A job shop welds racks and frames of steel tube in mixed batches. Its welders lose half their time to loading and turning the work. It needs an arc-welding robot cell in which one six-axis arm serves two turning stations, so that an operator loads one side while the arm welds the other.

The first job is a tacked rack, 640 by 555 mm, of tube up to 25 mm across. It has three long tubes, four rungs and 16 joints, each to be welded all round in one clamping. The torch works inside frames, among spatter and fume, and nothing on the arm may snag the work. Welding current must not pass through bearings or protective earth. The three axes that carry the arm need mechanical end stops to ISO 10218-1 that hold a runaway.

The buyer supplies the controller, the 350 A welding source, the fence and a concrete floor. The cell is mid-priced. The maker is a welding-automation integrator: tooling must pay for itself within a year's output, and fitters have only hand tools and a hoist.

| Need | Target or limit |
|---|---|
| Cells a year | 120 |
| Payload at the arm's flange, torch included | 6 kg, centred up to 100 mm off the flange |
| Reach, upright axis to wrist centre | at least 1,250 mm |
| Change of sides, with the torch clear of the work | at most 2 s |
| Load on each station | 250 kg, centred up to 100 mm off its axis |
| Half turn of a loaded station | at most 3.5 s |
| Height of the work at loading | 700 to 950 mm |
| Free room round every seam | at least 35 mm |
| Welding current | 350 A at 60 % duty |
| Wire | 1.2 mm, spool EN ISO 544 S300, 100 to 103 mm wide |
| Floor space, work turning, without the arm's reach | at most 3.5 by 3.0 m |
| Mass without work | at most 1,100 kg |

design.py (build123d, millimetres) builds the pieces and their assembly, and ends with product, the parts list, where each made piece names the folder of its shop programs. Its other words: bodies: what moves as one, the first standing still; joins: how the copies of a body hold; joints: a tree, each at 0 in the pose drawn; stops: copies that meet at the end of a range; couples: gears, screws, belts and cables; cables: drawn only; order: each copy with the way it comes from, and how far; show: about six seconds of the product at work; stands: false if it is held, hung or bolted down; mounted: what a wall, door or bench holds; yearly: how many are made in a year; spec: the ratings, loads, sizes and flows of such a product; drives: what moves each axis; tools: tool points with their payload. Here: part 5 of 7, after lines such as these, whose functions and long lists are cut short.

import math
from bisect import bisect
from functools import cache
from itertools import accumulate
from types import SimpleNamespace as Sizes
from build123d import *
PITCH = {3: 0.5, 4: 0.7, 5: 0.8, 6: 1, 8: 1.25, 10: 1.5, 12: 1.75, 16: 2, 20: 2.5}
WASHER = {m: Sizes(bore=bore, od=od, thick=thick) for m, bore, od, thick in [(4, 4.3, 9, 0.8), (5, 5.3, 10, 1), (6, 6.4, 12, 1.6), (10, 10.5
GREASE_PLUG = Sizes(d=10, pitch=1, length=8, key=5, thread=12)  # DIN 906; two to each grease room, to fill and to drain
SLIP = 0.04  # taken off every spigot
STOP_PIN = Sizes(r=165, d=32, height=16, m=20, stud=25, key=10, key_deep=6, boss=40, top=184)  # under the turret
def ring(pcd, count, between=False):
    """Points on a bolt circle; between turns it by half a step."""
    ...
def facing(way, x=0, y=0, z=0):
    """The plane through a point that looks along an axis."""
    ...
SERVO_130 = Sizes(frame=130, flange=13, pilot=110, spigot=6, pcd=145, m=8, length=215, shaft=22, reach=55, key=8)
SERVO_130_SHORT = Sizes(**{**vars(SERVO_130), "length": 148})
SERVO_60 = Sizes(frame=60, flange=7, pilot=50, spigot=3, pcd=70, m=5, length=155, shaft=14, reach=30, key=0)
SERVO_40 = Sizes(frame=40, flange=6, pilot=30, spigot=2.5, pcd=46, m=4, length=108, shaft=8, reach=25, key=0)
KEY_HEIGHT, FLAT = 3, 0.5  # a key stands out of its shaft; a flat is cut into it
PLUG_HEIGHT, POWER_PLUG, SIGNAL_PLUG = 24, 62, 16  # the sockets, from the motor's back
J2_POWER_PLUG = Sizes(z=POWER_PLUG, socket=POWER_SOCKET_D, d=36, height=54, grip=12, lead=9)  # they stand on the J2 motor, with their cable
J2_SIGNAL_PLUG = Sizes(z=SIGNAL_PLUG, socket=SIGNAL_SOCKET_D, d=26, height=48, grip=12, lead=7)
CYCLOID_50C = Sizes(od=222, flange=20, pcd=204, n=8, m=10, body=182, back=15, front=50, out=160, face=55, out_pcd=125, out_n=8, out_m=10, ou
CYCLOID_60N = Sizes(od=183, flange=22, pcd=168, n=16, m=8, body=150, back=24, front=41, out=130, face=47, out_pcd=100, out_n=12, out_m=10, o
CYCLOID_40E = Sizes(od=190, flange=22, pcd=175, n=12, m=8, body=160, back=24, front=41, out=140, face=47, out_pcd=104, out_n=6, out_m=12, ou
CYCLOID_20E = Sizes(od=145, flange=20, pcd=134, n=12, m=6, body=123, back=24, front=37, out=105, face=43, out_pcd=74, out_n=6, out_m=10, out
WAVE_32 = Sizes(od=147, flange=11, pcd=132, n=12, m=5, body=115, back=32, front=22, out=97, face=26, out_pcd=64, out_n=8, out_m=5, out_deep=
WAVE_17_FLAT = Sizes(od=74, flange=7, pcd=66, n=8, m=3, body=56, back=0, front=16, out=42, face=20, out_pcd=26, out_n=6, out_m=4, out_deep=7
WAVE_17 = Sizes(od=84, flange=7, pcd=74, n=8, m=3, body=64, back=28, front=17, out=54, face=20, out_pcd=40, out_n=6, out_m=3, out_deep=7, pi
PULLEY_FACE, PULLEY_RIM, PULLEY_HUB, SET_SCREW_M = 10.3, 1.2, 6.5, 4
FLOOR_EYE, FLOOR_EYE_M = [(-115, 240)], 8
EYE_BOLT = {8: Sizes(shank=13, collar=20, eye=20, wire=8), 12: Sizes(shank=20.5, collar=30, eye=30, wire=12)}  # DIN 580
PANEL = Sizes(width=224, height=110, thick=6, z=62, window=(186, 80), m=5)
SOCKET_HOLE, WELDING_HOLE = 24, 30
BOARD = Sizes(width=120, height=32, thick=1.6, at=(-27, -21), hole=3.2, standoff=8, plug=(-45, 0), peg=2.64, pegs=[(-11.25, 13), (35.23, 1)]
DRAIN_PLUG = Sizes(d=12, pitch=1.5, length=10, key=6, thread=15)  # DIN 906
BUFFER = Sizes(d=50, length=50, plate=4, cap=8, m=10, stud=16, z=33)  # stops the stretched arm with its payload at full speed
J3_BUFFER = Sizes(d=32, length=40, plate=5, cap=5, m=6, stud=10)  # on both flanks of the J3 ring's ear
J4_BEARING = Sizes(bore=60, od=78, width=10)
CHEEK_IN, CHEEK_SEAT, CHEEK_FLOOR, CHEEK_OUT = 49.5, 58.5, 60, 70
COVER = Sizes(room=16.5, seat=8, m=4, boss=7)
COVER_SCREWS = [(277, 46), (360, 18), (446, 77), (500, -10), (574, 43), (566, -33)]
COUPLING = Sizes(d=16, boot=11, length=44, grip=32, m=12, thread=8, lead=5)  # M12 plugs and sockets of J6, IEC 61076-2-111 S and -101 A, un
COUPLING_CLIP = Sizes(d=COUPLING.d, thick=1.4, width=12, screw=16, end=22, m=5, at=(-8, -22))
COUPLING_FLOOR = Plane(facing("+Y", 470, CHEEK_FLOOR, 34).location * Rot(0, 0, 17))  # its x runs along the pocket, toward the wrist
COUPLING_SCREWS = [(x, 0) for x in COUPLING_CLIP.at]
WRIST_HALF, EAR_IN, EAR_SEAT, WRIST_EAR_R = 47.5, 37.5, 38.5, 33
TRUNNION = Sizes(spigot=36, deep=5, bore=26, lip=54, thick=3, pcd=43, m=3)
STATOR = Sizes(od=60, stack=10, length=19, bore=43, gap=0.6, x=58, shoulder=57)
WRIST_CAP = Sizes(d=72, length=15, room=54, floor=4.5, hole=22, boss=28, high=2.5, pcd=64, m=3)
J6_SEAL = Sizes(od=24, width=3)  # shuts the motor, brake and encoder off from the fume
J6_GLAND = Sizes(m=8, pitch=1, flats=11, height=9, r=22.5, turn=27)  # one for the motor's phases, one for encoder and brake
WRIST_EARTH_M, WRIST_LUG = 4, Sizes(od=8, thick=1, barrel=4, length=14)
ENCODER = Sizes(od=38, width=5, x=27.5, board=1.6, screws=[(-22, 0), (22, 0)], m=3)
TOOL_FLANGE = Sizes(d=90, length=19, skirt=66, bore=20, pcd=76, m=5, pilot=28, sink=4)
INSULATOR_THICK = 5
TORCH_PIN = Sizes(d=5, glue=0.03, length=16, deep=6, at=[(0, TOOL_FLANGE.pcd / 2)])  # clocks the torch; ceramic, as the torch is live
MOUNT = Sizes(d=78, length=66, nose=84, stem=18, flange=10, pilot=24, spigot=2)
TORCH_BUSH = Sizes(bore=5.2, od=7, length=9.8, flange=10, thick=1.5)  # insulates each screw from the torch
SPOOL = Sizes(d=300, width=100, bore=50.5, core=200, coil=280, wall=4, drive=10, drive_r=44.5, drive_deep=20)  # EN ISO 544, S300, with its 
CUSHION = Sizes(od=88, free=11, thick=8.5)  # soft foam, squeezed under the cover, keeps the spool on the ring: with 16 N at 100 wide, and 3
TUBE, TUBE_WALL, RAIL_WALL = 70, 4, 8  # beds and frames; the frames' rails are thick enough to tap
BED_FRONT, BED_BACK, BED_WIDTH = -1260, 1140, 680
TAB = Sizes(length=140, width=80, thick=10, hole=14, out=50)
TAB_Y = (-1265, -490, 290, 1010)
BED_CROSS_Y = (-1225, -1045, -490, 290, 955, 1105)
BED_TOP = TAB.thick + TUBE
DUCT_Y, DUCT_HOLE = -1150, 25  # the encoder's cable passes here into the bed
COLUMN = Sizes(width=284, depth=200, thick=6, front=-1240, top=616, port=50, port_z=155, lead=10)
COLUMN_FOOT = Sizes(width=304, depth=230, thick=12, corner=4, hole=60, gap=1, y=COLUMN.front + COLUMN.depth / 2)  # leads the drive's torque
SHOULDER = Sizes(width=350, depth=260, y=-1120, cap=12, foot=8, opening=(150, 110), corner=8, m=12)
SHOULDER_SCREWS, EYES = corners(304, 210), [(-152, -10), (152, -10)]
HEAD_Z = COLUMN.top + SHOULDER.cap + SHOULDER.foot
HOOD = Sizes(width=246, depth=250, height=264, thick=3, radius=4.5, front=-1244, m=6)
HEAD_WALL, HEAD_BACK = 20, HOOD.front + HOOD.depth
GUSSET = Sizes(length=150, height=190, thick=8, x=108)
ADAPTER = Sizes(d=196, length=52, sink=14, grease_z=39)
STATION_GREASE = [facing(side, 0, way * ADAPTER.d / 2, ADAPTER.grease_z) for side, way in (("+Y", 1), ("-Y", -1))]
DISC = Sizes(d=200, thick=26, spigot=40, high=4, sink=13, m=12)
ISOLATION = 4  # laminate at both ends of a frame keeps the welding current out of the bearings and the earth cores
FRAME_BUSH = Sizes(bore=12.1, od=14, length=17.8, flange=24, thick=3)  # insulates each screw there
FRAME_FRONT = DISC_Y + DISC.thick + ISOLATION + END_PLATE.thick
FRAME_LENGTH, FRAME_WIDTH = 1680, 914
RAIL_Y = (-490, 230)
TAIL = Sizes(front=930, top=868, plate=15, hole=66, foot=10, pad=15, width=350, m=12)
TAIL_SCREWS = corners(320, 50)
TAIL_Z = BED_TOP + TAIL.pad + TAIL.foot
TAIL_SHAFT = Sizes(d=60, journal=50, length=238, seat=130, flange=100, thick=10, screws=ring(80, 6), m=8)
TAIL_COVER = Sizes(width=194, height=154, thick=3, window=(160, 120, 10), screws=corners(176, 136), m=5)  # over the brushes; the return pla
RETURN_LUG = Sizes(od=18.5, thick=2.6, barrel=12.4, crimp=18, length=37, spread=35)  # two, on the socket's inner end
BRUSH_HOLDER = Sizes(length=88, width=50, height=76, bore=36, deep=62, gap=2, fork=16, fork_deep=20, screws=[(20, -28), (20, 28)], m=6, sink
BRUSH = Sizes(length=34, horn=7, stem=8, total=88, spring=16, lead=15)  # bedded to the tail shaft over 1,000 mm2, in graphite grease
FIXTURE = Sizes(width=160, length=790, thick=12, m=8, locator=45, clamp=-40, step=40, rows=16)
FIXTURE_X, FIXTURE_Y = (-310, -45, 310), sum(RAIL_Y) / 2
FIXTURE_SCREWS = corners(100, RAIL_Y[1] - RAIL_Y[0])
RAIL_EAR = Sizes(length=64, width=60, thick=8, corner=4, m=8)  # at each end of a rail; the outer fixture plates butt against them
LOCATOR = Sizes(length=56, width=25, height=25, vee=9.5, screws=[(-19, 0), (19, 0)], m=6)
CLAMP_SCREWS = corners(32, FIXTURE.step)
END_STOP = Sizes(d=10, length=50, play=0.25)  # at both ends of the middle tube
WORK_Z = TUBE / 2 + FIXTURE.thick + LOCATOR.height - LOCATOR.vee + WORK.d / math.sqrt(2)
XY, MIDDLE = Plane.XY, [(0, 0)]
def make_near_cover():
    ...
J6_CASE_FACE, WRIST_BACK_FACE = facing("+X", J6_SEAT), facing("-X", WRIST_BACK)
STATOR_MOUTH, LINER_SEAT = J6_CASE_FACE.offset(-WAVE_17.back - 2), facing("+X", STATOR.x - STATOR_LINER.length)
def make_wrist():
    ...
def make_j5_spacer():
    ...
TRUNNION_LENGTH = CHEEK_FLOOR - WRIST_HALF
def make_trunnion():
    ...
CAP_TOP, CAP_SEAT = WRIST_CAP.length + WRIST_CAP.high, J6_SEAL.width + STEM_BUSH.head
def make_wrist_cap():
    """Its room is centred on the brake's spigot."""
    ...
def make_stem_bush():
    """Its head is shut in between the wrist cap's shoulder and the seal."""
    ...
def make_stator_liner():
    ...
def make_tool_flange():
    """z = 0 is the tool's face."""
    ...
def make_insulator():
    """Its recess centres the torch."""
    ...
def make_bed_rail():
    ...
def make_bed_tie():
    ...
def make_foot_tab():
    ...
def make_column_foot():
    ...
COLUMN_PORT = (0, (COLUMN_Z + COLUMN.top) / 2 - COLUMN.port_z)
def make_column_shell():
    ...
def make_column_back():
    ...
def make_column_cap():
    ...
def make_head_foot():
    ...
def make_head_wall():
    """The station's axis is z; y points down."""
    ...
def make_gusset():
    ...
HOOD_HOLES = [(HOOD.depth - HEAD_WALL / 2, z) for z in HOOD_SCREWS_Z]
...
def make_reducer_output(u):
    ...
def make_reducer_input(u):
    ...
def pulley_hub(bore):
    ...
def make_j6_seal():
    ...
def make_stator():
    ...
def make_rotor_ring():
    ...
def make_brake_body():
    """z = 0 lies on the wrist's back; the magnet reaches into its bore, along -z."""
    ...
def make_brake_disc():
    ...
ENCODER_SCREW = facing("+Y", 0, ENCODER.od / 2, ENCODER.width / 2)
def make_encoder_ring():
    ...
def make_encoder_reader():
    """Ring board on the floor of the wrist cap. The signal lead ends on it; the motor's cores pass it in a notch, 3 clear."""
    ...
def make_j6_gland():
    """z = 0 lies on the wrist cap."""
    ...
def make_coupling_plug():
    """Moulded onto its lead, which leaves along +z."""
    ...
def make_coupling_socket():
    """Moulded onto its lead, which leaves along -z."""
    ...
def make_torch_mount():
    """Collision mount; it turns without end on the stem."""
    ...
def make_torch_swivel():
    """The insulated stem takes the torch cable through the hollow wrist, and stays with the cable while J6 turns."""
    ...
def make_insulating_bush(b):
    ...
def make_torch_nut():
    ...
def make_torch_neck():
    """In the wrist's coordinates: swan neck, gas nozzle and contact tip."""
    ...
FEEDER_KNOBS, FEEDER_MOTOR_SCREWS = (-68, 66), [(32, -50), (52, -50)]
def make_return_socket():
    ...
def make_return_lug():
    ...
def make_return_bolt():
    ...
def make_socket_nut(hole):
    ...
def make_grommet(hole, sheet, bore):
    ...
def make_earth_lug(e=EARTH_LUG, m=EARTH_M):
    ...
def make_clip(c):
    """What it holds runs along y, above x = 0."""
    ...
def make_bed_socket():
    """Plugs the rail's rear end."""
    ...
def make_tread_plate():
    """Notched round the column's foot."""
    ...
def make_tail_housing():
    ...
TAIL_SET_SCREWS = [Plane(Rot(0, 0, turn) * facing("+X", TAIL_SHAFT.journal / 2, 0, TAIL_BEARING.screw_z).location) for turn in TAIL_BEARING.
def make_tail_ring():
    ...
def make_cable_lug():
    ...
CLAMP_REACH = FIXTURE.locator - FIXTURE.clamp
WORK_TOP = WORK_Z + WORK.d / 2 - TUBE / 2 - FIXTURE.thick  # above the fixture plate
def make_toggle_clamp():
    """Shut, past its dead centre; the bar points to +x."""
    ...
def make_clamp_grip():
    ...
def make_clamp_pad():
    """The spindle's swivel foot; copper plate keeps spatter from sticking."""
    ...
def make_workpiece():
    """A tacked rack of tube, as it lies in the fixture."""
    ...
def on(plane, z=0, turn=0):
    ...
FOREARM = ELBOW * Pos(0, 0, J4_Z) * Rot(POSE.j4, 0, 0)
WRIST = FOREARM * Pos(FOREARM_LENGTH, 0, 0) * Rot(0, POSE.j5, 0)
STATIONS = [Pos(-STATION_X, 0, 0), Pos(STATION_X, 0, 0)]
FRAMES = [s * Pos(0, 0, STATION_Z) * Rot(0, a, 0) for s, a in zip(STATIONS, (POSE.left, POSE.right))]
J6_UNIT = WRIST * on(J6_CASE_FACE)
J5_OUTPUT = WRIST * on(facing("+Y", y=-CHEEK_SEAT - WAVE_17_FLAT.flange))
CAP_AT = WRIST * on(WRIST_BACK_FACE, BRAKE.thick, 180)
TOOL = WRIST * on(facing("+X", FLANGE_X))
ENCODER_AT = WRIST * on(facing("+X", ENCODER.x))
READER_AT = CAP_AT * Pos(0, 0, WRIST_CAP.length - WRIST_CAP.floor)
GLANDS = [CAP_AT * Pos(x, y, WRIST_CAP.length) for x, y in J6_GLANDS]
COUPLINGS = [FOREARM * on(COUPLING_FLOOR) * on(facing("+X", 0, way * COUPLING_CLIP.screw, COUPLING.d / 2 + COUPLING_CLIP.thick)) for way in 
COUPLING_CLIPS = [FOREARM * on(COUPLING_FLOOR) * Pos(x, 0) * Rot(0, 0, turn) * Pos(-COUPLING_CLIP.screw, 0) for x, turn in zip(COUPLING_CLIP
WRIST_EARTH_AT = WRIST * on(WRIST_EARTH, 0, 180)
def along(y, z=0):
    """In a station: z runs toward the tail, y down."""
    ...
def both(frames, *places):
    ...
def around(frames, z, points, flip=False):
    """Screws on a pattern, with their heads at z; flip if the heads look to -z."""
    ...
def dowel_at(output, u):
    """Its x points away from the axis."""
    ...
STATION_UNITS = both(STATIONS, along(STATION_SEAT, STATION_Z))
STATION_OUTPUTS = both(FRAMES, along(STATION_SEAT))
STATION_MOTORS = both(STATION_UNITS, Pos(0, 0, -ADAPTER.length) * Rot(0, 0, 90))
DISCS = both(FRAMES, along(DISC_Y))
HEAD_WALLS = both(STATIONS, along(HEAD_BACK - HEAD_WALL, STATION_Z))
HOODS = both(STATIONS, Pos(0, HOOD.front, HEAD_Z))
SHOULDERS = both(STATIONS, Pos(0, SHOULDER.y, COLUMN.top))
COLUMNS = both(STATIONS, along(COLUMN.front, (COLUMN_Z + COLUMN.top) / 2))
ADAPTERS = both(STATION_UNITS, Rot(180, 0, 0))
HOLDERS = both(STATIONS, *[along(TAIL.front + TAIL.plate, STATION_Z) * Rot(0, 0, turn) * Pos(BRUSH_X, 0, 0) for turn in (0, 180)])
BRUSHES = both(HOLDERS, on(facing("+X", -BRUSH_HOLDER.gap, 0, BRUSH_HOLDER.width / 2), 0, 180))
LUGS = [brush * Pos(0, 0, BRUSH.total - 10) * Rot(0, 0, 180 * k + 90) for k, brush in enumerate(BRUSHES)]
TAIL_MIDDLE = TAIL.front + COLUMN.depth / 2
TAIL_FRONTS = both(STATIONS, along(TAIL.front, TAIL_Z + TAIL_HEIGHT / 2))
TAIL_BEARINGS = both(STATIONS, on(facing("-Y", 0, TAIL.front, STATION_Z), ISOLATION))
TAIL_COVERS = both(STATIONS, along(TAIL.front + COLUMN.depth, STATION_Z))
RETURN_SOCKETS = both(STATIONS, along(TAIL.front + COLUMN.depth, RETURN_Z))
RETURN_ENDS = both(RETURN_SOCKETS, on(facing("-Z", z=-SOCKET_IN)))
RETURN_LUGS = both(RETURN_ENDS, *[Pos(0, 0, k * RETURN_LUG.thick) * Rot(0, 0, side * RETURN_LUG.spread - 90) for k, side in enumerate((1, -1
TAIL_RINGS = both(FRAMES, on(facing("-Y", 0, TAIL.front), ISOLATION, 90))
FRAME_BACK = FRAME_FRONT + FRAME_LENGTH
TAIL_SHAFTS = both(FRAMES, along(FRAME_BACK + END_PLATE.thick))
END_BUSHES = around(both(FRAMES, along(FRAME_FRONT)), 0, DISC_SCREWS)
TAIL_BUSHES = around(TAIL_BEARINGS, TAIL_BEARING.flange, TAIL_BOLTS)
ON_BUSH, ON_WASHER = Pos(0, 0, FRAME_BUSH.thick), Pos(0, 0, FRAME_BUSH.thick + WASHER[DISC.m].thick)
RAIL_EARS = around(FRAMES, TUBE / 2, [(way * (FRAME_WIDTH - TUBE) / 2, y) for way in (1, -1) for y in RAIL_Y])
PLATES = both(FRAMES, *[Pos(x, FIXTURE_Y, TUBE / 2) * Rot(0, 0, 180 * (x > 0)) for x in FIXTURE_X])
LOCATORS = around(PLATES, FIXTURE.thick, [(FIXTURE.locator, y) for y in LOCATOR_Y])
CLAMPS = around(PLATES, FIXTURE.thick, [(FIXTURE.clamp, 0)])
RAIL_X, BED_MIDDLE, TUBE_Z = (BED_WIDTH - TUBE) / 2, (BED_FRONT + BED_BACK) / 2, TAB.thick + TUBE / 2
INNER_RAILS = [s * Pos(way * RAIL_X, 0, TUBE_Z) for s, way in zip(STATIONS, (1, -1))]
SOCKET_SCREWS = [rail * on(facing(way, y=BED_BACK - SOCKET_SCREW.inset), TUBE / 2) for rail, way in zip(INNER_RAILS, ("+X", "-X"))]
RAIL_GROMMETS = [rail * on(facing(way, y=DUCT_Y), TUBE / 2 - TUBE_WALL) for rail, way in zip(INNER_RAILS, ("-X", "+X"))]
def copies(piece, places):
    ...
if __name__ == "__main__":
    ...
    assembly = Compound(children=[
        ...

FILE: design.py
        FOREARM * on(Plane.XZ, -CHEEK_OUT) * make_near_cover(),  # Near cover-1
        *copies(make_cap_screw(4, 16), around([FOREARM * on(Plane.XZ)], CHEEK_OUT + COVER.seat, COVER_SCREWS)),  # Far cover screw
        *copies(make_cap_screw(4, 16), around([FOREARM * on(Plane.XZ)], -CHEEK_OUT - COVER.seat, COVER_SCREWS, True)),  # Near cover screw
        WRIST * make_wrist(),  # Wrist-1
        *copies(make_cap_screw(4, 12), around([J5_OUTPUT], CHEEK_SEAT + WAVE_17_FLAT.flange - EAR_SEAT, out_holes(WAVE_17_FLAT))),  # J5 output screw
        WRIST * on(facing("+Y", y=WRIST_HALF)) * make_trunnion(),  # Trunnion-1
        WRIST * on(facing("+Y", y=WRIST_HALF)) * make_j5_spacer(),  # J5 spacer-1
        WRIST * on(facing("+Y", y=WRIST_HALF - TRUNNION.deep)) * make_grommet(TRUNNION.bore, TRUNNION.deep + TRUNNION_LENGTH + TRUNNION.thick, 22),  # Trunnion bush-1
        *copies(make_cap_screw(3, 25), around([WRIST * on(facing("+Y", y=CHEEK_FLOOR))], TRUNNION.thick, ring(TRUNNION.pcd, 4, True))),  # Trunnion screw
        J6_UNIT * make_reducer_case(WAVE_17),  # J6 reducer case-1
        J6_UNIT * make_reducer_output(WAVE_17),  # J6 reducer output-1
        dowel_at(J6_UNIT, WAVE_17) * make_output_dowel(WAVE_17),  # J6 dowel-1
        J6_UNIT * make_reducer_input(WAVE_17),  # J6 reducer input-1
        *copies(make_cap_screw(3, 12), around([J6_UNIT], WAVE_17.flange, ring(WAVE_17.pcd, WAVE_17.n, True))),  # J6 case screw
        WRIST * on(LINER_SEAT) * make_stator_liner(),  # Stator liner-1
        WRIST * on(facing("+X", STATOR.x)) * make_stator(),  # J6 stator-1
        WRIST * on(facing("+X", STATOR.x)) * make_rotor_ring(),  # J6 rotor-1
        WRIST * on(WRIST_BACK_FACE) * make_brake_body(),  # J6 brake-1
        WRIST * on(WRIST_BACK_FACE) * make_brake_disc(),  # J6 brake disc-1
        ENCODER_AT * make_encoder_ring(),  # J6 encoder ring-1
        ENCODER_AT * on(ENCODER_SCREW, (WAVE_17.tail[2][0] - ENCODER.od) / 2 - FLAT + 6) * make_set_screw(3, 6),  # J6 encoder set screw-1
        READER_AT * make_encoder_reader(),  # J6 encoder reader-1
        *copies(make_cap_screw(3, 5), around([READER_AT], -ENCODER.board, ENCODER.screws, True)),  # J6 reader screw
        CAP_AT * make_wrist_cap(),  # Wrist cap-1
        CAP_AT * Pos(0, 0, CAP_TOP - CAP_SEAT) * make_stem_bush(),  # Stem bush-1
        CAP_AT * Pos(0, 0, CAP_TOP - J6_SEAL.width) * make_j6_seal(),  # J6 seal-1
        *copies(make_j6_gland(), GLANDS),  # J6 gland
        WRIST_EARTH_AT * make_earth_lug(WRIST_LUG, WRIST_EARTH_M),  # Wrist earth lug-1
        WRIST_EARTH_AT * Pos(0, 0, WRIST_LUG.thick) * make_cap_screw(WRIST_EARTH_M, 8),  # Wrist earth screw-1
        COUPLINGS[0] * make_coupling_plug(),  # J6 power plug-1
        COUPLINGS[0] * make_coupling_socket(),  # J6 power socket-1
        COUPLINGS[1] * make_coupling_plug(),  # J6 signal plug-1
        COUPLINGS[1] * make_coupling_socket(),  # J6 signal socket-1
        *copies(make_clip(COUPLING_CLIP), COUPLING_CLIPS),  # J6 clip
        *copies(make_washer(5), around([FOREARM * on(COUPLING_FLOOR)], 2 * COUPLING_CLIP.thick, COUPLING_SCREWS)),  # J6 clip washer
        *copies(make_cap_screw(5, 12), around([FOREARM * on(COUPLING_FLOOR)], 2 * COUPLING_CLIP.thick + WASHER[5].thick, COUPLING_SCREWS)),  # J6 clip screw
        *copies(make_cap_screw(3, 25), around([CAP_AT], WRIST_CAP.length, ring(WRIST_CAP.pcd, 4, True))),  # Wrist cap screw
        TOOL * make_tool_flange(),  # Tool flange-1
        *copies(make_cap_screw(3, 12), around([TOOL], -TOOL_FLANGE.sink, out_holes(WAVE_17))),  # J6 output screw
        TOOL * Pos(*TORCH_PIN.at[0], -TORCH_PIN.deep) * make_dowel(TORCH_PIN.d - TORCH_PIN.glue, TORCH_PIN.length),  # Torch pin-1
        TOOL * make_insulator(),  # Insulator-1
        TOOL * Pos(0, 0, INSULATOR_THICK) * make_torch_mount(),  # Torch mount-1
        TOOL * Pos(0, 0, INSULATOR_THICK) * make_torch_swivel(),  # Torch swivel-1
        TOOL * Pos(0, 0, INSULATOR_THICK + MOUNT.nose) * make_torch_nut(),  # Torch nut-1
        WRIST * make_torch_neck(),  # Torch neck-1
        *copies(make_insulating_bush(TORCH_BUSH), around([TOOL], INSULATOR_THICK + MOUNT.flange, ring(TOOL_FLANGE.pcd, 4, True))),  # Torch bush
        *copies(make_cap_screw(5, 25), around([TOOL], INSULATOR_THICK + MOUNT.flange + TORCH_BUSH.thick, ring(TOOL_FLANGE.pcd, 4, True))),  # Torch screw
        *copies(make_bed_rail(), both(STATIONS, *[Pos(-way * RAIL_X, BED_MIDDLE, TUBE_Z) * Rot(0, 90 - 90 * way, 0) for way in (1, -1)])),  # Bed rail
        *copies(make_bed_tie(), both(STATIONS, *[Pos(0, y, TUBE_Z) * Rot(0, 0, 90) for y in BED_CROSS_Y])),  # Bed tie
        *copies(make_foot_tab(), both(STATIONS, *[Pos(0, y, 0) * Rot(0, 0, turn) * Pos((BED_WIDTH - TAB.length) / 2 + TAB.out, 0, 0) for turn in (0, 180) for y in TAB_Y])),  # Foot tab
        *copies(make_anchor(TAB.thick), around(STATIONS, 0, [(side * (BED_WIDTH + TAB.out) / 2, y) for side in (1, -1) for y in TAB_Y])),  # Bed anchor
        *copies(make_tread_plate(), both(STATIONS, Pos(0, 0, BED_TOP))),  # Tread plate
        *copies(make_column_foot(), both(STATIONS, Pos(0, COLUMN_FOOT.y, BED_TOP))),  # Column foot
        *copies(make_tail_pad(), both(STATIONS, Pos(0, TAIL_MIDDLE + 3, BED_TOP))),  # Tail pad
        *copies(make_bed_socket(), both(INNER_RAILS, along(BED_BACK))),  # Bed socket
        *copies(make_cap_screw(5, 12), SOCKET_SCREWS),  # Bed socket screw
        *copies(make_column_shell(), COLUMNS),  # Column shell
        *copies(make_column_back(), both(COLUMNS, Pos(0, 0, COLUMN.depth - COLUMN.thick))),  # Column back
        *copies(make_column_cap(), SHOULDERS),  # Column cap
        *copies(make_grommet(DUCT_HOLE, TUBE_WALL, 14), RAIL_GROMMETS),  # Rail grommet
        *copies(make_grommet(COLUMN.port, COLUMN.thick, COLUMN.lead), around(COLUMNS, COLUMN.thick, [COLUMN_PORT], True)),  # Column grommet
        *copies(make_head_foot(), both(SHOULDERS, Pos(0, 0, SHOULDER.cap))),  # Head foot
        *copies(make_head_wall(), HEAD_WALLS),  # Head wall
        *copies(make_gusset(), both(STATIONS, *[Plane((x + GUSSET.thick / 2, HEAD_BACK - HEAD_WALL, HEAD_Z), (0, -1, 0), (-1, 0, 0)).location for x in (-GUSSET.x, GUSSET.x)])),  # Gusset
        *copies(make_hex_bolt(12, 20), around(SHOULDERS, SHOULDER.cap + SHOULDER.foot, SHOULDER_SCREWS)),  # Head bolt
        *copies(make_eye_bolt(SHOULDER.m), around(SHOULDERS, SHOULDER.cap + SHOULDER.foot, EYES)),  # Eye bolt
        *copies(make_hood(), HOODS),  # Hood
        *copies(make_hood_side(), both(HOODS, on(Plane.YZ, HOOD.width / 2 - HOOD.thick), on(Plane.YZ, -HOOD.width / 2))),  # Hood side
        *copies(make_cap_screw(6, 12), both(HOODS, *around([on(Plane.YZ)], HOOD.width / 2, HOOD_HOLES), *around([on(Plane.YZ)], -HOOD.width / 2, HOOD_HOLES, True))),  # Hood screw
        *copies(make_cap_screw(6, 12), around(HOODS, HOOD.height + HOOD.thick, LID_HOLES)),  # Lid screw
        *copies(make_reducer_case(CYCLOID_40E), STATION_UNITS),  # Station reducer case
        *copies(make_reducer_output(CYCLOID_40E), STATION_OUTPUTS),  # Station reducer output
        *copies(make_output_dowel(CYCLOID_40E), [dowel_at(output, CYCLOID_40E) for output in STATION_OUTPUTS]),  # Station dowel
        *copies(make_reducer_input(CYCLOID_40E), both(STATION_MOTORS, Pos(0, 0, ADAPTER.length))),  # Station reducer input
        *copies(make_o_ring(CYCLOID_40E.body), both(STATION_UNITS, Pos(0, 0, -CYCLOID_40E.back / 2))),  # Station reducer seal
        *copies(make_motor_adapter(), ADAPTERS),  # Motor adapter
        *copies(make_grease_plug(), both(ADAPTERS, *[on(plane, -0.5) for plane in STATION_GREASE])),  # Station grease plug
        *copies(make_cap_screw(8, 75), around(STATION_UNITS, ADAPTER.sink - ADAPTER.length, ring(CYCLOID_40E.pcd, CYCLOID_40E.n, True), True)),  # Station case screw
        *copies(make_servo_case(SERVO_130_SHORT), STATION_MOTORS),  # Station motor
        *copies(make_servo_rotor(SERVO_130_SHORT), STATION_MOTORS),  # Station motor rotor
        *copies(make_o_ring(SERVO_130_SHORT.pilot), both(STATION_MOTORS, Pos(0, 0, SERVO_130_SHORT.spigot / 2))),  # Station motor seal
        *copies(make_cap_screw(8, 25), around(STATION_MOTORS, -SERVO_130_SHORT.flange, ring(SERVO_130_SHORT.pcd, 4, True), True)),  # Station motor screw
        *copies(make_brush_holder(), HOLDERS),  # Brush holder
        *copies(make_washer(6), around(HOLDERS, BRUSH_HOLDER.width - BRUSH_HOLDER.sink_deep, BRUSH_HOLDER.screws)),  # Brush holder washer
        *copies(make_cap_screw(6, 25), around(HOLDERS, BRUSH_HOLDER.width - BRUSH_HOLDER.sink_deep + WASHER[6].thick, BRUSH_HOLDER.screws)),  # Brush holder screw
        *copies(make_brush(), BRUSHES),  # Brush
        *copies(make_brush_spring(), both(BRUSHES, Pos(0, 0, BRUSH.length))),  # Brush spring
        *copies(make_cable_lug(), LUGS),  # Cable lug
        *copies(make_tail_foot(), both(STATIONS, Pos(0, TAIL_MIDDLE + 3, BED_TOP + TAIL.pad))),  # Tail foot
        *copies(make_tail_shell(), both(TAIL_FRONTS, Pos(0, 0, COLUMN.depth) * Rot(0, 180, 0))),  # Tail shell
        *copies(make_tail_front(), TAIL_FRONTS),  # Tail front
        *copies(make_tail_lid(), both(STATIONS, Pos(0, TAIL_MIDDLE, TAIL.top - COLUMN.thick))),  # Tail lid
        *copies(make_tail_cover(), TAIL_COVERS),  # Tail cover
        *copies(make_cap_screw(5, 10), around(TAIL_COVERS, TAIL_COVER.thick, TAIL_COVER.screws)),  # Tail cover screw
        *copies(make_return_plate(), RETURN_SOCKETS),  # Return plate
        *copies(make_cap_screw(5, 12), around(RETURN_SOCKETS, PANEL.thick, TAIL_COVER.screws)),  # Return plate screw
        *copies(make_return_socket(), RETURN_SOCKETS),  # Return socket
        *copies(make_socket_nut(WELDING_HOLE), RETURN_SOCKETS),  # Return socket nut
        *copies(make_return_lug(), RETURN_LUGS),  # Return lug
        *copies(make_return_bolt(), around(RETURN_ENDS, 2 * RETURN_LUG.thick, MIDDLE)),  # Return bolt
        *copies(make_tail_insulator(), both(TAIL_BEARINGS, Pos(0, 0, -ISOLATION))),  # Tail insulator
        *copies(make_hex_bolt(12, 25), around(both(STATIONS, Pos(0, TAIL_MIDDLE + 3)), TAIL_Z, TAIL_SCREWS)),  # Tail bolt
        *copies(make_tail_housing(), TAIL_BEARINGS),  # Tail bearing
        *copies(make_tail_ring(), TAIL_RINGS),  # Tail bearing ring
        *copies(make_set_screw(10, 10), both(TAIL_RINGS, *[on(plane, 10) for plane in TAIL_SET_SCREWS])),  # Tail set screw
        *copies(make_insulating_bush(FRAME_BUSH), TAIL_BUSHES),  # Tail bearing bush
        *copies(make_washer(12), both(TAIL_BUSHES, ON_BUSH)),  # Tail bearing washer
        *copies(make_hex_bolt(12, 40), both(TAIL_BUSHES, ON_WASHER)),  # Tail bearing bolt
        *copies(make_drive_disc(), DISCS),  # Drive disc
        *copies(make_cap_screw(12, 30), around(DISCS, DISC.thick - DISC.sink, out_holes(CYCLOID_40E))),  # Disc screw
        *copies(make_disc_insulator(), both(DISCS, Pos(0, 0, DISC.thick))),  # Disc insulator
        *copies(make_end_plate(), both(FRAMES, on(facing("-Y", y=FRAME_FRONT)), along(FRAME_BACK))),  # End plate
        *copies(make_insulating_bush(FRAME_BUSH), END_BUSHES),  # End plate bush
        *copies(make_washer(12), both(END_BUSHES, ON_BUSH)),  # End plate washer
        *copies(make_cap_screw(12, 45), both(END_BUSHES, ON_WASHER)),  # End plate screw
        *copies(make_frame_side(), both(FRAMES, *[Pos(0, (FRAME_FRONT + FRAME_BACK) / 2) * Rot(0, turn, 0) * Pos((FRAME_WIDTH - TUBE) / 2, 0) for turn in (0, 180)])),  # Frame side
        *copies(make_frame_end(), both(FRAMES, Pos(0, FRAME_FRONT + TUBE / 2) * Rot(0, 0, -90), Pos(0, FRAME_BACK - TUBE / 2) * Rot(0, 0, 90))),  # Frame end
        *copies(make_frame_rail(), both(FRAMES, *[Pos(0, y) * Rot(0, 0, 90) for y in RAIL_Y])),  # Frame rail
        *copies(make_tail_shaft(), TAIL_SHAFTS),  # Tail shaft
        *copies(make_cap_screw(8, 20), around(TAIL_SHAFTS, TAIL_SHAFT.thick, TAIL_SHAFT.screws)),  # Tail shaft screw
        *copies(make_rail_ear(), RAIL_EARS),  # Rail ear
        *copies(make_cap_screw(8, 16), both(RAIL_EARS, Pos(0, 0, RAIL_EAR.thick))),  # Rail ear screw
        *copies(make_fixture_plate(), PLATES),  # Fixture plate
        *copies(make_cap_screw(8, 20), around(PLATES, FIXTURE.thick, FIXTURE_SCREWS)),  # Fixture screw
        *copies(make_locator(), LOCATORS),  # Locator
        *copies(make_cap_screw(6, 35), around(LOCATORS, LOCATOR.height, LOCATOR.screws)),  # Locator screw
        *copies(make_dowel(END_STOP.d, END_STOP.length), around(PLATES[1::3], 0, END_STOP_HOLES)),  # End stop
        *copies(make_toggle_clamp(), CLAMPS),  # Toggle clamp
        *copies(make_clamp_grip(), CLAMPS),  # Clamp grip
        *copies(make_clamp_pad(), both(CLAMPS, Pos(CLAMP_REACH, 0, WORK_TOP))),  # Clamp pad
        *copies(make_cap_screw(6, 12), around(CLAMPS, 3, CLAMP_SCREWS)),  # Clamp screw
        *copies(make_workpiece(), both(FRAMES, Pos(0, FIXTURE_Y, WORK_Z))),  # Workpiece
    ])

# ================================================================ product
COUNT = {"Anchor": 8, "Foot bolt": 4, "Connector plate screw": 4, "Power socket screw": 4, "Socket nut": 2, "J1 stop screw": 4, "Standoff": 4, "Board screw": 4, "J1 sleeve screw": 4, "J1 case screw": 8, "J1 output screw": 8,
         "Centre gear screw": 6, "J1 motor screw": 4, "Turret grease plug": 4, "Harness spacer": 2, "Harness plate screw": 2, "J2 case screw": 16, "J2 motor screw": 4, "Turret splitter screw": 2,
         "Spool bracket screw": 3, "Spindle screw": 3, "J2 output washer": 12, "J2 output screw": 12, "J3 output washer": 6, "J3 output screw": 6, "J2 stop screw": 4, "J2 buffer": 2, "Hub cap": 2, "Hub cap screw": 8, "Hub grommet": 2,
         "J3 buffer": 2, "J3 case screw": 12, "J3 motor screw": 4, "Elbow grease plug": 2, "J4 case screw": 12, "Drive tube screw": 6, "J4 plate screw": 4, "J4 motor screw": 4, "Belt cover screw": 5, "J4 sleeve screw": 4,
         "Feeder bracket screw": 4, "Elbow splitter screw": 2, "Feeder motor screw": 2, "Feeder knob": 2, "Feeder screw": 2, "J4 output screw": 8, "J5 case screw": 8, "J5 plate screw": 2, "J5 motor screw": 4,
         "Far cover screw": 6, "Near cover screw": 6, "J5 output screw": 6, "Trunnion screw": 4, "J6 case screw": 8, "J6 reader screw": 2, "Wrist cap screw": 4, "J6 output screw": 6, "Torch bush": 4,
         "Torch screw": 4, "Bed rail": 4, "Bed tie": 12, "Foot tab": 16, "Bed anchor": 16, "Tread plate": 2, "Tail pad": 2, "Bed socket": 2, "Bed socket screw": 2, "Column shell": 2, "Column back": 2, "Column cap": 2,
         "Column foot": 2, "Rail grommet": 2, "Column grommet": 2, "Head foot": 2, "Head wall": 2, "Gusset": 4, "Head bolt": 8, "Eye bolt": 4, "Hood": 2, "Hood side": 4, "Hood screw": 8, "Lid screw": 4,
         "Station reducer case": 2, "Station reducer output": 2, "Station reducer input": 2, "Station reducer seal": 2, "Motor adapter": 2, "Station grease plug": 4, "Station case screw": 24,
         "Station motor": 2, "Station motor rotor": 2, "Station motor seal": 2, "Station motor screw": 8, "Station dowel": 2, "Brush holder": 4, "Brush holder washer": 8, "Brush holder screw": 8, "Brush": 4, "Brush spring": 4,
         "Cable lug": 4, "Tail foot": 2, "Tail shell": 2, "Tail front": 2, "Tail lid": 2, "Tail bolt": 8, "Tail bearing": 2, "Tail bearing ring": 2, "Tail set screw": 4, "Tail bearing washer": 8,
         "Tail bearing bolt": 8, "Drive disc": 2, "Disc screw": 12, "End plate": 4, "End plate screw": 8, "Frame side": 4, "Frame end": 4, "Frame rail": 4, "Tail shaft": 2, "Fixture plate": 6,
         "Tail cover": 2, "Tail cover screw": 8, "Return socket": 2, "Return socket nut": 2, "Tail insulator": 2, "Tail bearing bush": 8, "Disc insulator": 2, "End plate bush": 8, "End plate washer": 8,
         "Tail shaft screw": 12, "Rail ear": 8, "Rail ear screw": 8,
         "Fixture screw": 24, "Locator": 12, "Locator screw": 24, "End stop": 4, "Toggle clamp": 6, "Clamp grip": 6, "Clamp pad": 6, "Clamp screw": 24, "Workpiece": 2,
         "J6 gland": 2, "J6 clip": 2, "J6 clip washer": 2, "J6 clip screw": 2, "Return plate": 2, "Return plate screw": 8, "Return lug": 4, "Return bolt": 2}
SIDES = ("left", "right")


def every(*names):
    return [f"{name}-{k + 1}" for name in names for k in range(COUNT.get(name, 1))]


def half(side, *names):
    """The copies that belong to one station."""
    return [f"{name}-{side * COUNT[name] // 2 + k + 1}" for name in names for k in range(COUNT[name] // 2)]


def point(frame, x=0, y=0, z=0):
    return [round(v, 3) for v in (frame * Pos(x, y, z)).position]


def way(frame, x=0, y=0, z=0):
    return [round(v, 6) for v in ((frame * Pos(x, y, z)).position - frame.position).normalized()]


def made(folder, material, finish, **more):
    return {"folder": folder, "material": material, "finish": finish, **more}


def bought(what, material, finish, grams, **more):
    return {"bought": what, "material": material, "finish": finish, "grams": grams, **more}


def screw(what, finish="blackened steel"):
    return {"bought": what, "finish": finish}


def thread(m, start, end, male=False, pitch=None):
    return {"male": male, "d": m, "pitch": pitch or PITCH[m], "from": start, "to": end}


def inward(plane, m, depth, pitch=None):
    return thread(m, point(plane.location), point(plane.location, z=-depth), pitch=pitch)


def taper_plug(p, grams):
    return bought(f"taper screw plug DIN906 M{p.d}x{p.pitch}, steel, hexagon socket {p.key}", "mild steel S235", "blackened steel", grams, threads=[{**thread(p.d, (0, 0, 0), (0, 0, -p.length), True, p.pitch), "taper": "1:16"}])


def stop_buffer(b, joules, grams):
    return bought(f"polyurethane stop buffer {b.d} x {b.length}, 92 Shore A, with steel cap and stud M{b.m} x {b.stud}, {joules} J", "polyurethane", "#c01c2c plastic", grams, threads=[thread(b.m, (0, 0, 0), (0, 0, -b.stud), True)])


def output_pin(u, grams):
    return bought(f"diamond locating pin {u.pin.d} x {u.pin.length} with p6 shank and a head of {u.pin.d - SLIP:g}, hardened and ground", "steel", "bright steel", grams)


def motor_plug(what, p, grams):
    return bought(f"keyed round motor plug M{p.socket} with cable clamp, {what}, IP67", "aluminium", "black paint", grams, threads=[thread(p.socket, (0, 0, -p.grip), (0, 0, 0), False, 1.5)])


def output_threads(u):
    return [thread(u.out_m, (x, y, u.face), (x, y, u.face - u.out_deep)) for x, y in out_holes(u)]


def input_threads(u):
    return [thread(u.in_m, (x, y, u.tail[0][1]), (x, y, u.tail[0][1] + u.in_deep)) for x, y in ring(u.in_pcd, 6)]


def pulley_threads(bore):
    return [thread(SET_SCREW_M, (bore / 2, 0, PULLEY_HUB / 2), (pulley_hub(bore) / 2, 0, PULLEY_HUB / 2))]


RED, BLACK, DARK, NAVY = "#c01c2c paint", "#141416 paint", "#2a2b2f paint", "#161a2c paint"
MOTOR_1500 = "AC servo motor 1.5 kW, 200 V, 8.5 A, 4.8 N m, 3000 rpm (5000 at most), flange 130, with shaft oil seal, 24 V brake, absolute encoder and thermal protector"
MOTOR_1000 = "AC servo motor 1 kW, 200 V, 5.7 A, 4.8 N m, 2000 rpm (3000 at most), flange 130, with shaft oil seal, 24 V brake, absolute encoder and thermal protector"
MOTOR_750 = "AC servo motor 750 W, 200 V, 4.2 A, 2.4 N m, 3000 rpm (5000 at most), flange 100, with shaft oil seal, 24 V brake, absolute encoder and thermal protector"
MOTOR_400 = "AC servo motor 400 W, 200 V, 2.8 A, 1.27 N m, 3000 rpm (5000 at most), flange 60, with 24 V brake, absolute encoder and thermal protector"
MOTOR_100 = "AC servo motor 100 W, 200 V, 1.1 A, 0.32 N m, 3000 rpm (5000 at most), flange 40, with 24 V brake, absolute encoder and thermal protector"
J6_MOTOR = "frameless torque motor 60 x 10, bore 33, 0.5 N m, 200 V, 1.2 A, with thermal protector"
J6_BRAKE = "spring-applied hollow brake 0.6 N m, 24 V, bore 26, 56 x 17"
J1_REDUCER = "cycloidal reducer, hollow two-stage unit 50C, 32.54 to 1, 490 N m, bore 52"
J2_REDUCER = "cycloidal reducer, two-stage unit 60N, 121 to 1, 600 N m"
STATION_REDUCER = "cycloidal reducer, two-stage unit 40E, 121 to 1, 412 N m"
J3_REDUCER = "cycloidal reducer, two-stage unit 20E, 121 to 1, 167 N m"
J4_REDUCER = "strain wave reducer, hollow unit 32 with raised output, 50 to 1, 76 N m, bore 36"
J5_REDUCER = "strain wave reducer, flat unit 17, 80 to 1, 22 N m"
J6_REDUCER = "strain wave reducer, hollow unit 17 with motor shaft, 50 to 1, 16 N m, bore 19"
WIRE_FEEDER = "four-roll wire feeder with geared DC motor 24 V 80 W, encoder, gas valve, conduit fitting and insulating foot"
WIRE_SPOOL = "spool D300 with 15 kg of welding wire 1.2"
TORCH = "through-arm robot torch, 350 A, air-cooled, with collision mount, switch and endless swivel for current, gas and wire"
TAIL_UNIT = "four-bolt flange ball bearing for a shaft of 50, bolts 111 apart, with two set screws"
CLAMP = "horizontal toggle clamp for welding fixtures, 2.5 kN, with adjustable spindle and copper-plated swivel foot"
WELDING_SOCKET = "insulated panel socket M30 with plug for welding cable 95 mm2, 400 A"
PLUG = taper_plug(GREASE_PLUG, 3.9)

COUPLING_THREADS = [[thread(COUPLING.m, (0, 0, 0), (0, 0, -COUPLING.thread - (not male)), male, 1)] for male in (True, False)]
SOCKET_THREAD, WELDING_THREAD = ([thread(hole - 0.2, (0, 0, 0), (0, 0, -12), True, 1.5)] for hole in (SOCKET_HOLE, WELDING_HOLE))
STOP_THREAD = [thread(STOP_PIN.m, (0, 0, 0), (0, 0, -STOP_PIN.stud), True)]
WELDING_NUT = bought("panel nut M30x1.5", "PA6", "black plastic", 4, threads=[thread(WELDING_HOLE - 0.2, (0, 0, 0), (0, 0, -4), False, 1.5)])
INSULATING_BUSH = bought("insulating shoulder bush M12, 14 x 18, glass-epoxy laminate", "FR4", "#8a9a6a plastic", 3)
EARTH_TERMINAL = bought("crimp ring terminal M5, bare, 4-6 mm2, for the protective earth", "copper, tinned", "tin", 1.5)

# The foundry delivers the A356 castings heat-treated to T6, which their steps leave out
PIECES = {
    "Floor plate": made("floor_plate", "mild steel S235", "#8e9296 paint"),
    "Pedestal tube": made("pedestal_tube", "mild steel S235", BLACK),
    "Pedestal top": made("pedestal_top", "mild steel S235", BLACK),
    "Anchor": bought("floor anchor M12 with nut and washer", "steel", "zinc steel", 70),
    "Floor eye": bought("eye bolt DIN580 M8, 140 kg, steel C15E, zinc-plated", "forged steel C15E", "zinc steel", 50, threads=[thread(FLOOR_EYE_M, (0, 0, 0), (0, 0, -EYE_BOLT[FLOOR_EYE_M].shank), True)]),
    "Cross duct": made("cross_duct", "steel DC01", DARK),
    "Rear duct": made("rear_duct", "steel DC01", "#8e9296 paint"),
    "Duct grommet": bought("rubber edge trim for sheet 2, 395 long", "rubber", "black rubber", 14),
    "Base": made("base", "ductile iron", DARK),
    "Foot bolt": screw("ISO4762 M16x40"),
    "Foot dowel": screw("ISO2338 10x30", "bright steel"),
    "Foot diamond pin": bought("diamond locating pin 10 x 30 with p6 shank, hardened and ground", "steel", "bright steel", 16),
    "Connector plate": made("connector_plate", "mild steel S235", BLACK),
    "Connector plate screw": screw("ISO4762 M5x12"),
    "Power socket": bought("keyed heavy-duty connector 16B with hood and cable clamps, modular insert: 6 poles of 40 A, 34 of 10 A and earth, 400 V, IP65", "aluminium", "#8e9296 paint", 520),
    "Power socket screw": screw("ISO4762 M4x10"),
    "Signal socket": bought("keyed round panel socket M24 with plug and cable clamps, 19 poles, shielded, for encoders, IP67", "brass", "nickel", 100, threads=SOCKET_THREAD),
    "Welding socket": bought(WELDING_SOCKET, "brass in PA6", "black plastic", 180, threads=WELDING_THREAD),
    "Welding socket nut": WELDING_NUT,
    "Gas socket": bought("bulkhead quick coupling M24 with plug for gas hose 9", "brass", "nickel", 90, threads=SOCKET_THREAD),
    "Socket nut": bought("panel nut M24x1.5", "brass", "nickel", 8, threads=[thread(23.8, (0, 0, 0), (0, 0, -4), False, 1.5)]),
    "Standoff": bought("hexagon standoff M3x8, male 6 long and female", "brass", "brass", 2, threads=[thread(3, (0, 0, 0), (0, 0, -PANEL.thick), True), thread(3, (0, 0, BOARD.standoff), (0, 0, 2))]),
    "Battery board": made("battery_board", "FR4", "green"),
    "Board screw": screw("ISO4762 M3x6"),
    "J1 sleeve": made("j1_sleeve", "steel C45", "bright steel"),
    "J1 sleeve screw": screw("ISO4762 M5x16"),
    "J1 sleeve seal": bought("O-ring 46 x 2, NBR", "rubber NBR", "black rubber", 0.6),
    "J1 liner": made("j1_liner", "PA12", "white plastic"),
    "J1 stop": made("j1_stop", "structural steel S355", "blackened steel"),
    "J1 stop screw": screw("ISO4762 M8x16"),
    "J1 stop pin": bought(f"stop pin M{STOP_PIN.m}, steel 10.9 in a polyurethane jacket {STOP_PIN.d} x {STOP_PIN.height}", "steel", "black plastic", 110, threads=STOP_THREAD),
    "J1 face seal": bought("O-ring 87 x 3, NBR", "rubber NBR", "black rubber", 2.4),
    "J1 drain plug": taper_plug(DRAIN_PLUG, 7),
    "Earth lug": EARTH_TERMINAL,
    "Earth screw": screw("ISO4762 M5x8"),
    "Turret": made("turret", "ductile iron", RED),
    "J1 reducer case": bought(J1_REDUCER, "alloy steel", "blackened steel", 5200),
    "J1 reducer output": bought(J1_REDUCER, "alloy steel", "bright steel", 7400, threads=output_threads(CYCLOID_50C)),
    "J1 dowel": output_pin(CYCLOID_50C, 6.5),
    "J1 reducer input": bought(J1_REDUCER, "alloy steel", "bright steel", 1100, threads=input_threads(CYCLOID_50C)),
    "J1 reducer seal": bought(J1_REDUCER, "rubber NBR", "black rubber", 2),
    "J1 case screw": screw("ISO4762 M10x35"),
    "J1 output screw": screw("ISO4762 M10x35"),
    "Centre gear": made("centre_gear", "alloy steel 42CrMo4", "bright steel"),
    "Centre gear screw": screw("ISO4762 M5x16"),
    "Pinion": made("pinion", "alloy steel 42CrMo4", "bright steel"),
    "Pinion set screw": screw("ISO4026 M6x6"),
    "J1 motor": bought(MOTOR_1500, "aluminium", "black paint", 6400),
    "J1 motor rotor": bought(MOTOR_1500, "steel", "bright steel", 2000),
    "J1 motor seal": bought(MOTOR_1500, "rubber NBR", "black rubber", 1),
    "J1 motor screw": screw("ISO4762 M8x25"),
    "J1 shaft seal": bought("radial shaft seal 50 x 72 x 8", "rubber NBR", "black rubber", 25),
    "Turret grease plug": PLUG,
    "Harness spacer": bought("aluminium round spacer M5 x 10, plain, outside 10", "aluminium", "aluminium", 1.5),
    "Harness plate": made("harness_plate", "mild steel S235", BLACK),
    "Harness plate screw": screw("ISO4762 M5x20"),
    "Harness grommet": bought("smooth polyurethane grommet 48 x 40 x 3", "TPU", "black plastic", 8),
    "J2 reducer case": bought(J2_REDUCER, "alloy steel", "blackened steel", 3400),
    "J2 reducer output": bought(J2_REDUCER, "alloy steel", "bright steel", 4900, threads=output_threads(CYCLOID_60N)),
    "J2 dowel": output_pin(CYCLOID_60N, 6.5),
    "J2 reducer input": bought(J2_REDUCER, "alloy steel", "bright steel", 600),
    "J2 reducer seal": bought(J2_REDUCER, "rubber NBR", "black rubber", 2),
    "J2 stop ring": made("j2_stop_ring", "structural steel S355", "blackened steel"),
    "J2 case screw": screw("ISO4762 M8x45"),
    "J2 motor": bought(MOTOR_1500, "aluminium", "black paint", 6400, threads=[{**inward(facing("+X", SERVO_130.frame / 2 + PLUG_HEIGHT, 0, p.z - SERVO_130.length), p.socket, p.grip, 1.5), "male": True} for p in (J2_POWER_PLUG, J2_SIGNAL_PLUG)]),
    "J2 motor rotor": bought(MOTOR_1500, "steel", "bright steel", 2000),
    "J2 motor seal": bought(MOTOR_1500, "rubber NBR", "black rubber", 1),
    "J2 motor screw": screw("ISO4762 M8x25"),
    "J2 power plug": motor_plug("3 poles, earth and brake, 500 V 30 A", J2_POWER_PLUG, 90),
    "J2 signal plug": motor_plug("7 poles, shielded, for the encoder", J2_SIGNAL_PLUG, 45),
    "Turret splitter": bought("potted harness splitter block with keyed sockets for the upper trunks (28 poles of 13 A, 19 for encoders) and moulded-in leads, 400 V 40 A, IP67", "PA6", "black plastic", 520),
    "Turret splitter screw": screw("ISO4762 M5x12"),
    "Spool bracket": made("spool_bracket", "mild steel S235", RED),
    "Spool ledge": made("spool_ledge", "mild steel S235", RED),
    "Ledge peg": screw("ISO2338 8x30", "bright steel"),
    "Spool bracket screw": screw("ISO4762 M8x20"),
    "Spindle": made("spindle", "aluminium 6061-T6", "anodised aluminium"),
    "Spindle screw": screw("ISO4762 M8x20"),
    "Spindle pin": screw("ISO2338 5x16", "bright steel"),
    "Spool": bought(WIRE_SPOOL, "PS", "#77787a plastic", 700),
    "Wire coil": bought(WIRE_SPOOL, "steel", "#8a7466 paint", 15000),
    "Drag ring": made("drag_ring", "acetal (POM)", "black plastic"),
    "Drive pin": screw("ISO2338 8x30", "bright steel"),
    "Drag pad": made("drag_pad", "acetal (POM)", "white plastic"),
    "Drag spring": made("drag_spring", "spring steel", "bright steel"),
    "Drag screw": screw("ISO4026 M12x12"),
    "Spool cushion": bought(f"soft open-cell foam ring {SPOOL.bore} x {CUSHION.od}, {CUSHION.free} thick when free, 4 kPa, faced with felt", "foam", "grey felt", 2),
    "Spool cover": made("spool_cover", "PC", "clear"),
    "Guide arm": made("guide_arm", "mild steel S235", BLACK),
    "Wire clip": bought("nylon P-clip 6 mm, 10 wide, M4, black", "PA6", "black plastic", 0.55),
    "Wire clip washer": screw("ISO7089 M4", "zinc steel"),
    "Wire clip screw": screw("ISO4762 M4x8"),
    "Spool screw": screw("ISO4762 M12x25"),
    "Lower arm": made("lower_arm", "aluminium A356", RED),
    "J2 stop block": made("j2_stop_block", "steel C45", RED),
    "J2 stop screw": screw("ISO4762 M8x55"),
    "J2 buffer": stop_buffer(BUFFER, 375, 280),
    "Arm earth lug": EARTH_TERMINAL,
    "Arm earth screw": screw("ISO4762 M5x10"),
    "J2 output washer": screw("ISO7089 M10", "zinc steel"),
    "J2 output screw": screw("ISO4762 M10x40"),
    "J3 output washer": screw("ISO7089 M10", "zinc steel"),
    "J3 output screw": screw("ISO4762 M10x40"),
    "Hub cap": made("hub_cap", "mild steel S235", RED),
    "Hub cap screw": screw("ISO4762 M5x12"),
    "Hub grommet": bought("split grommet 48 for sheet 3, leads of 18, 17, 9, 9 and 4", "rubber", "black rubber", 14),
    "Arm boss plug": screw("ISO4026 M8x6"),
    "Elbow": made("elbow", "aluminium A356", RED),
    "J3 reducer case": bought(J3_REDUCER, "alloy steel", "blackened steel", 1900),
    "J3 reducer output": bought(J3_REDUCER, "alloy steel", "bright steel", 2400, threads=output_threads(CYCLOID_20E)),
    "J3 dowel": output_pin(CYCLOID_20E, 6.5),
    "J3 reducer input": bought(J3_REDUCER, "alloy steel", "bright steel", 400),
    "J3 reducer seal": bought(J3_REDUCER, "rubber NBR", "black rubber", 2),
    "J3 stop ring": made("j3_stop_ring", "structural steel S355", "blackened steel"),
    "J3 buffer": stop_buffer(J3_BUFFER, 115, 90),
    "J3 case screw": screw("ISO4762 M6x45"),
    "J3 motor": bought(MOTOR_750, "aluminium", "black paint", 3300),
    "J3 motor rotor": bought(MOTOR_750, "steel", "bright steel", 900),
    "J3 motor seal": bought(MOTOR_750, "rubber NBR", "black rubber", 1),
    "J3 motor screw": screw("ISO4762 M8x25"),
    "Elbow grease plug": PLUG,
    "Lifting plug": screw("ISO4026 M12x12"),
    "Harness clip": bought("rubber-lined steel P-clip 38 mm, 20 wide, M6", "steel", "zinc steel", 40),
    "Harness clip screw": screw("ISO4762 M6x12"),
    "J4 reducer case": bought(J4_REDUCER, "alloy steel", "blackened steel", 2100),
    "J4 reducer output": bought(J4_REDUCER, "alloy steel", "bright steel", 900, threads=output_threads(WAVE_32)),
    "J4 dowel": output_pin(WAVE_32, 1.5),
    "J4 reducer input": bought(J4_REDUCER, "alloy steel", "bright steel", 450, threads=input_threads(WAVE_32)),
    "J4 case screw": screw("ISO4762 M5x20"),
    "Drive tube": made("drive_tube", "aluminium 6061-T6", "aluminium"),
    "J4 spacer": made("j4_spacer", "aluminium 6061-T6", "aluminium"),
    "Drive tube screw": screw("ISO4762 M4x12"),
    "J4 bearing outer ring": bought("thin section bearing 60 x 78 x 10, radial, sealed, 11.4 kN", "bearing steel", "ground steel", 52),
    "J4 bearing inner ring": bought("thin section bearing 60 x 78 x 10, radial, sealed, 11.4 kN", "bearing steel", "ground steel", 52),
    "J4 motor plate": made("j4_motor_plate", "mild steel S235", "zinc steel"),
    "J4 plate screw": screw("ISO4762 M5x12"),
    "J4 motor": bought(MOTOR_400, "aluminium", "black paint", 1450),
    "J4 motor rotor": bought(MOTOR_400, "steel", "bright steel", 400),
    "J4 motor screw": screw("ISO4762 M5x12"),
    "J4 motor pulley": bought("timing pulley HTD 3M, 50 teeth, 9 mm belt, bore 14, long hub", "aluminium 6061", "aluminium", 60, threads=pulley_threads(SERVO_60.shaft)),
    "J4 motor pulley screw": screw("ISO4026 M4x5"),
    "J4 input pulley": bought("timing pulley HTD 3M, 80 teeth, 9 mm belt, bore 60", "aluminium 6061", "aluminium", 70, threads=pulley_threads(J4_BEARING.bore)),
    "J4 input pulley screw": screw("ISO4026 M4x5"),
    "J4 belt": bought("timing belt HTD 3M, 9 wide, endless, 420 long, 140 teeth", "rubber", "black rubber", 8, flexible=True),
    "Belt cover": made("belt_cover", "aluminium A356", RED),
    "Belt cover screw": screw("ISO4762 M5x20"),
    "J4 sleeve": made("j4_sleeve", "PA12", "white plastic"),
    "J4 sleeve screw": screw("ISO4762 M4x12"),
    "Feeder bracket": made("feeder_bracket", "structural steel S355", BLACK),
    "Feeder bracket screw": screw("ISO4762 M6x16"),
    "Elbow splitter": bought("potted harness splitter block with keyed sockets on moulded-in leads, 400 V 16 A, IP67", "PA6", "black plastic", 200),
    "Elbow splitter screw": screw("ISO4762 M5x12"),
    "Feeder": bought(WIRE_FEEDER, "aluminium", "#b4b2aa paint", 2000, threads=[thread(6, (x, 0, 160), (x, 0, 142), True) for x in FEEDER_KNOBS]),
    "Feeder motor": bought(WIRE_FEEDER, "steel", "black paint", 1400, threads=[thread(5, (x, -22, -z), (x, -32, -z)) for x, z in FEEDER_MOTOR_SCREWS]),
    "Feeder motor screw": screw("ISO4762 M5x20"),
    "Feeder knob": bought(WIRE_FEEDER, "PA6", "black plastic", 15, threads=[thread(6, (0, 0, 0), (0, 0, 22))]),
    "Feed roll": bought(WIRE_FEEDER, "steel", "bright steel", 150),
    "Feeder screw": screw("ISO4762 M6x12"),
    "Forearm": made("forearm", "aluminium A356", RED),
    "Sleeve bush": made("sleeve_bush", "acetal (POM)", "white plastic"),
    "J4 output screw": screw("ISO4762 M5x25"),
    "J5 reducer case": bought(J5_REDUCER, "alloy steel", "blackened steel", 260),
    "J5 reducer output": bought(J5_REDUCER, "alloy steel", "bright steel", 150, threads=output_threads(WAVE_17_FLAT)),
    "J5 dowel": output_pin(WAVE_17_FLAT, 0.45),
    "J5 reducer input": bought(J5_REDUCER, "alloy steel", "bright steel", 30),
    "J5 case screw": screw("ISO4762 M3x14"),
    "J5 motor plate": made("j5_motor_plate", "mild steel S235", "zinc steel"),
    "J5 plate screw": screw("ISO4762 M4x12"),
    "J5 motor": bought(MOTOR_100, "aluminium", "black paint", 520),
    "J5 motor rotor": bought(MOTOR_100, "steel", "bright steel", 110),
    "J5 motor screw": screw("ISO4762 M4x10"),
    "J5 motor pulley": bought("timing pulley HTD 3M, 30 teeth, 9 mm belt, bore 8, long hub", "aluminium 6061", "aluminium", 24, threads=pulley_threads(SERVO_40.shaft)),
    "J5 motor pulley screw": screw("ISO4026 M4x5"),
    "J5 input pulley": bought("timing pulley HTD 3M, 30 teeth, 9 mm belt, bore 8", "aluminium 6061", "aluminium", 22, threads=pulley_threads(WAVE_17_FLAT.tail[0][0])),
    "J5 input pulley screw": screw("ISO4026 M4x5"),
    "J5 belt": bought("timing belt HTD 3M, 9 wide, endless, 648 long, 216 teeth", "rubber", "black rubber", 13, flexible=True),
    "J5 bearing outer ring": bought("thin section bearing 50 x 65 x 7, radial, sealed, 6.1 kN", "bearing steel", "ground steel", 25),
    "J5 bearing inner ring": bought("thin section bearing 50 x 65 x 7, radial, sealed, 6.1 kN", "bearing steel", "ground steel", 25),
    "Far cover": made("far_cover", "aluminium A356", NAVY),
    "Near cover": made("near_cover", "aluminium A356", NAVY),
    "Far cover screw": screw("ISO4762 M4x16"),
    "Near cover screw": screw("ISO4762 M4x16"),
    "Wrist": made("wrist", "aluminium A356", RED),
    "J5 output screw": screw("ISO4762 M4x12"),
    "Trunnion": made("trunnion", "steel C45", "bright steel"),
    "J5 spacer": made("j5_spacer", "aluminium 6061-T6", "aluminium"),
    "Trunnion bush": bought("rubber cable bush 26 x 22 x 20.5", "rubber", "black rubber", 5),
    "Trunnion screw": screw("ISO4762 M3x25"),
    "J6 reducer case": bought(J6_REDUCER, "alloy steel", "blackened steel", 520),
    "J6 reducer output": bought(J6_REDUCER, "alloy steel", "bright steel", 190, threads=output_threads(WAVE_17)),
    "J6 dowel": output_pin(WAVE_17, 0.8),
    "J6 reducer input": bought(J6_REDUCER, "alloy steel", "bright steel", 190),
    "J6 case screw": screw("ISO4762 M3x12"),
    "Stator liner": made("stator_liner", "phenolic laminate", "black plastic"),
    "J6 stator": bought(J6_MOTOR, "laminated silicon steel", "copper", 140),
    "J6 rotor": bought(J6_MOTOR, "steel ring with neodymium magnets", "nickel", 54),
    "J6 brake": bought(J6_BRAKE, "steel", "zinc steel", 200),
    "J6 brake disc": bought(J6_BRAKE, "steel", "blackened steel", 20),
    "J6 encoder ring": bought("magnetic encoder ring 38 on a hub, bore 23", "steel", "blackened steel", 26, threads=[inward(ENCODER_SCREW, ENCODER.m, 7.5)]),
    "J6 encoder set screw": screw("ISO4026 M3x6"),
    "J6 encoder reader": bought("absolute multi-turn encoder board, 17 bit, 5 V, with terminals for its lead and the 24 V brake", "FR4", "green", 8),
    "J6 gland": bought("low brass cable gland M8 x 1, cable 3.5 to 5 mm, IP68", "brass", "nickel", 5, threads=[thread(J6_GLAND.m, (0, 0, 0), (0, 0, -WRIST_CAP.floor), True, J6_GLAND.pitch)]),
    "Wrist earth lug": bought("crimp ring terminal M4, bare, 1.5 mm2, for the protective earth", "copper, tinned", "tin", 0.8),
    "Wrist earth screw": screw("ISO4762 M4x8", "zinc steel"),
    "J6 power plug": bought("moulded cable plug M12, S-coded, 3 poles and leading earth, 630 V 12 A, IP67", "brass in TPU", "black plastic", 18, threads=COUPLING_THREADS[0]),
    "J6 power socket": bought("moulded cable socket M12, S-coded, 3 poles and leading earth, 630 V 12 A, IP67", "brass in TPU", "black plastic", 18, threads=COUPLING_THREADS[1]),
    "J6 signal plug": bought("moulded cable plug M12, A-coded, 8 poles, shielded, 30 V 2 A, IP67", "brass in TPU", "black plastic", 16, threads=COUPLING_THREADS[0]),
    "J6 signal socket": bought("moulded cable socket M12, A-coded, 8 poles, shielded, 30 V 2 A, IP67", "brass in TPU", "black plastic", 16, threads=COUPLING_THREADS[1]),
    "J6 clip": bought("nylon P-clip 16 mm, 12 wide, M5, black", "PA6", "black plastic", 1.6),
    "J6 clip washer": screw("ISO7089 M5", "zinc steel"),
    "J6 clip screw": screw("ISO4762 M5x12"),
    "Stem bush": made("stem_bush", "acetal (POM)", "white plastic"),
    "J6 seal": bought("radial shaft seal 18 x 24 x 3", "rubber FKM", "black rubber", 1.5),
    "J6 reader screw": screw("ISO4762 M3x5"),
    "Wrist cap": made("wrist_cap", "aluminium 6061-T6", "black anodised aluminium"),
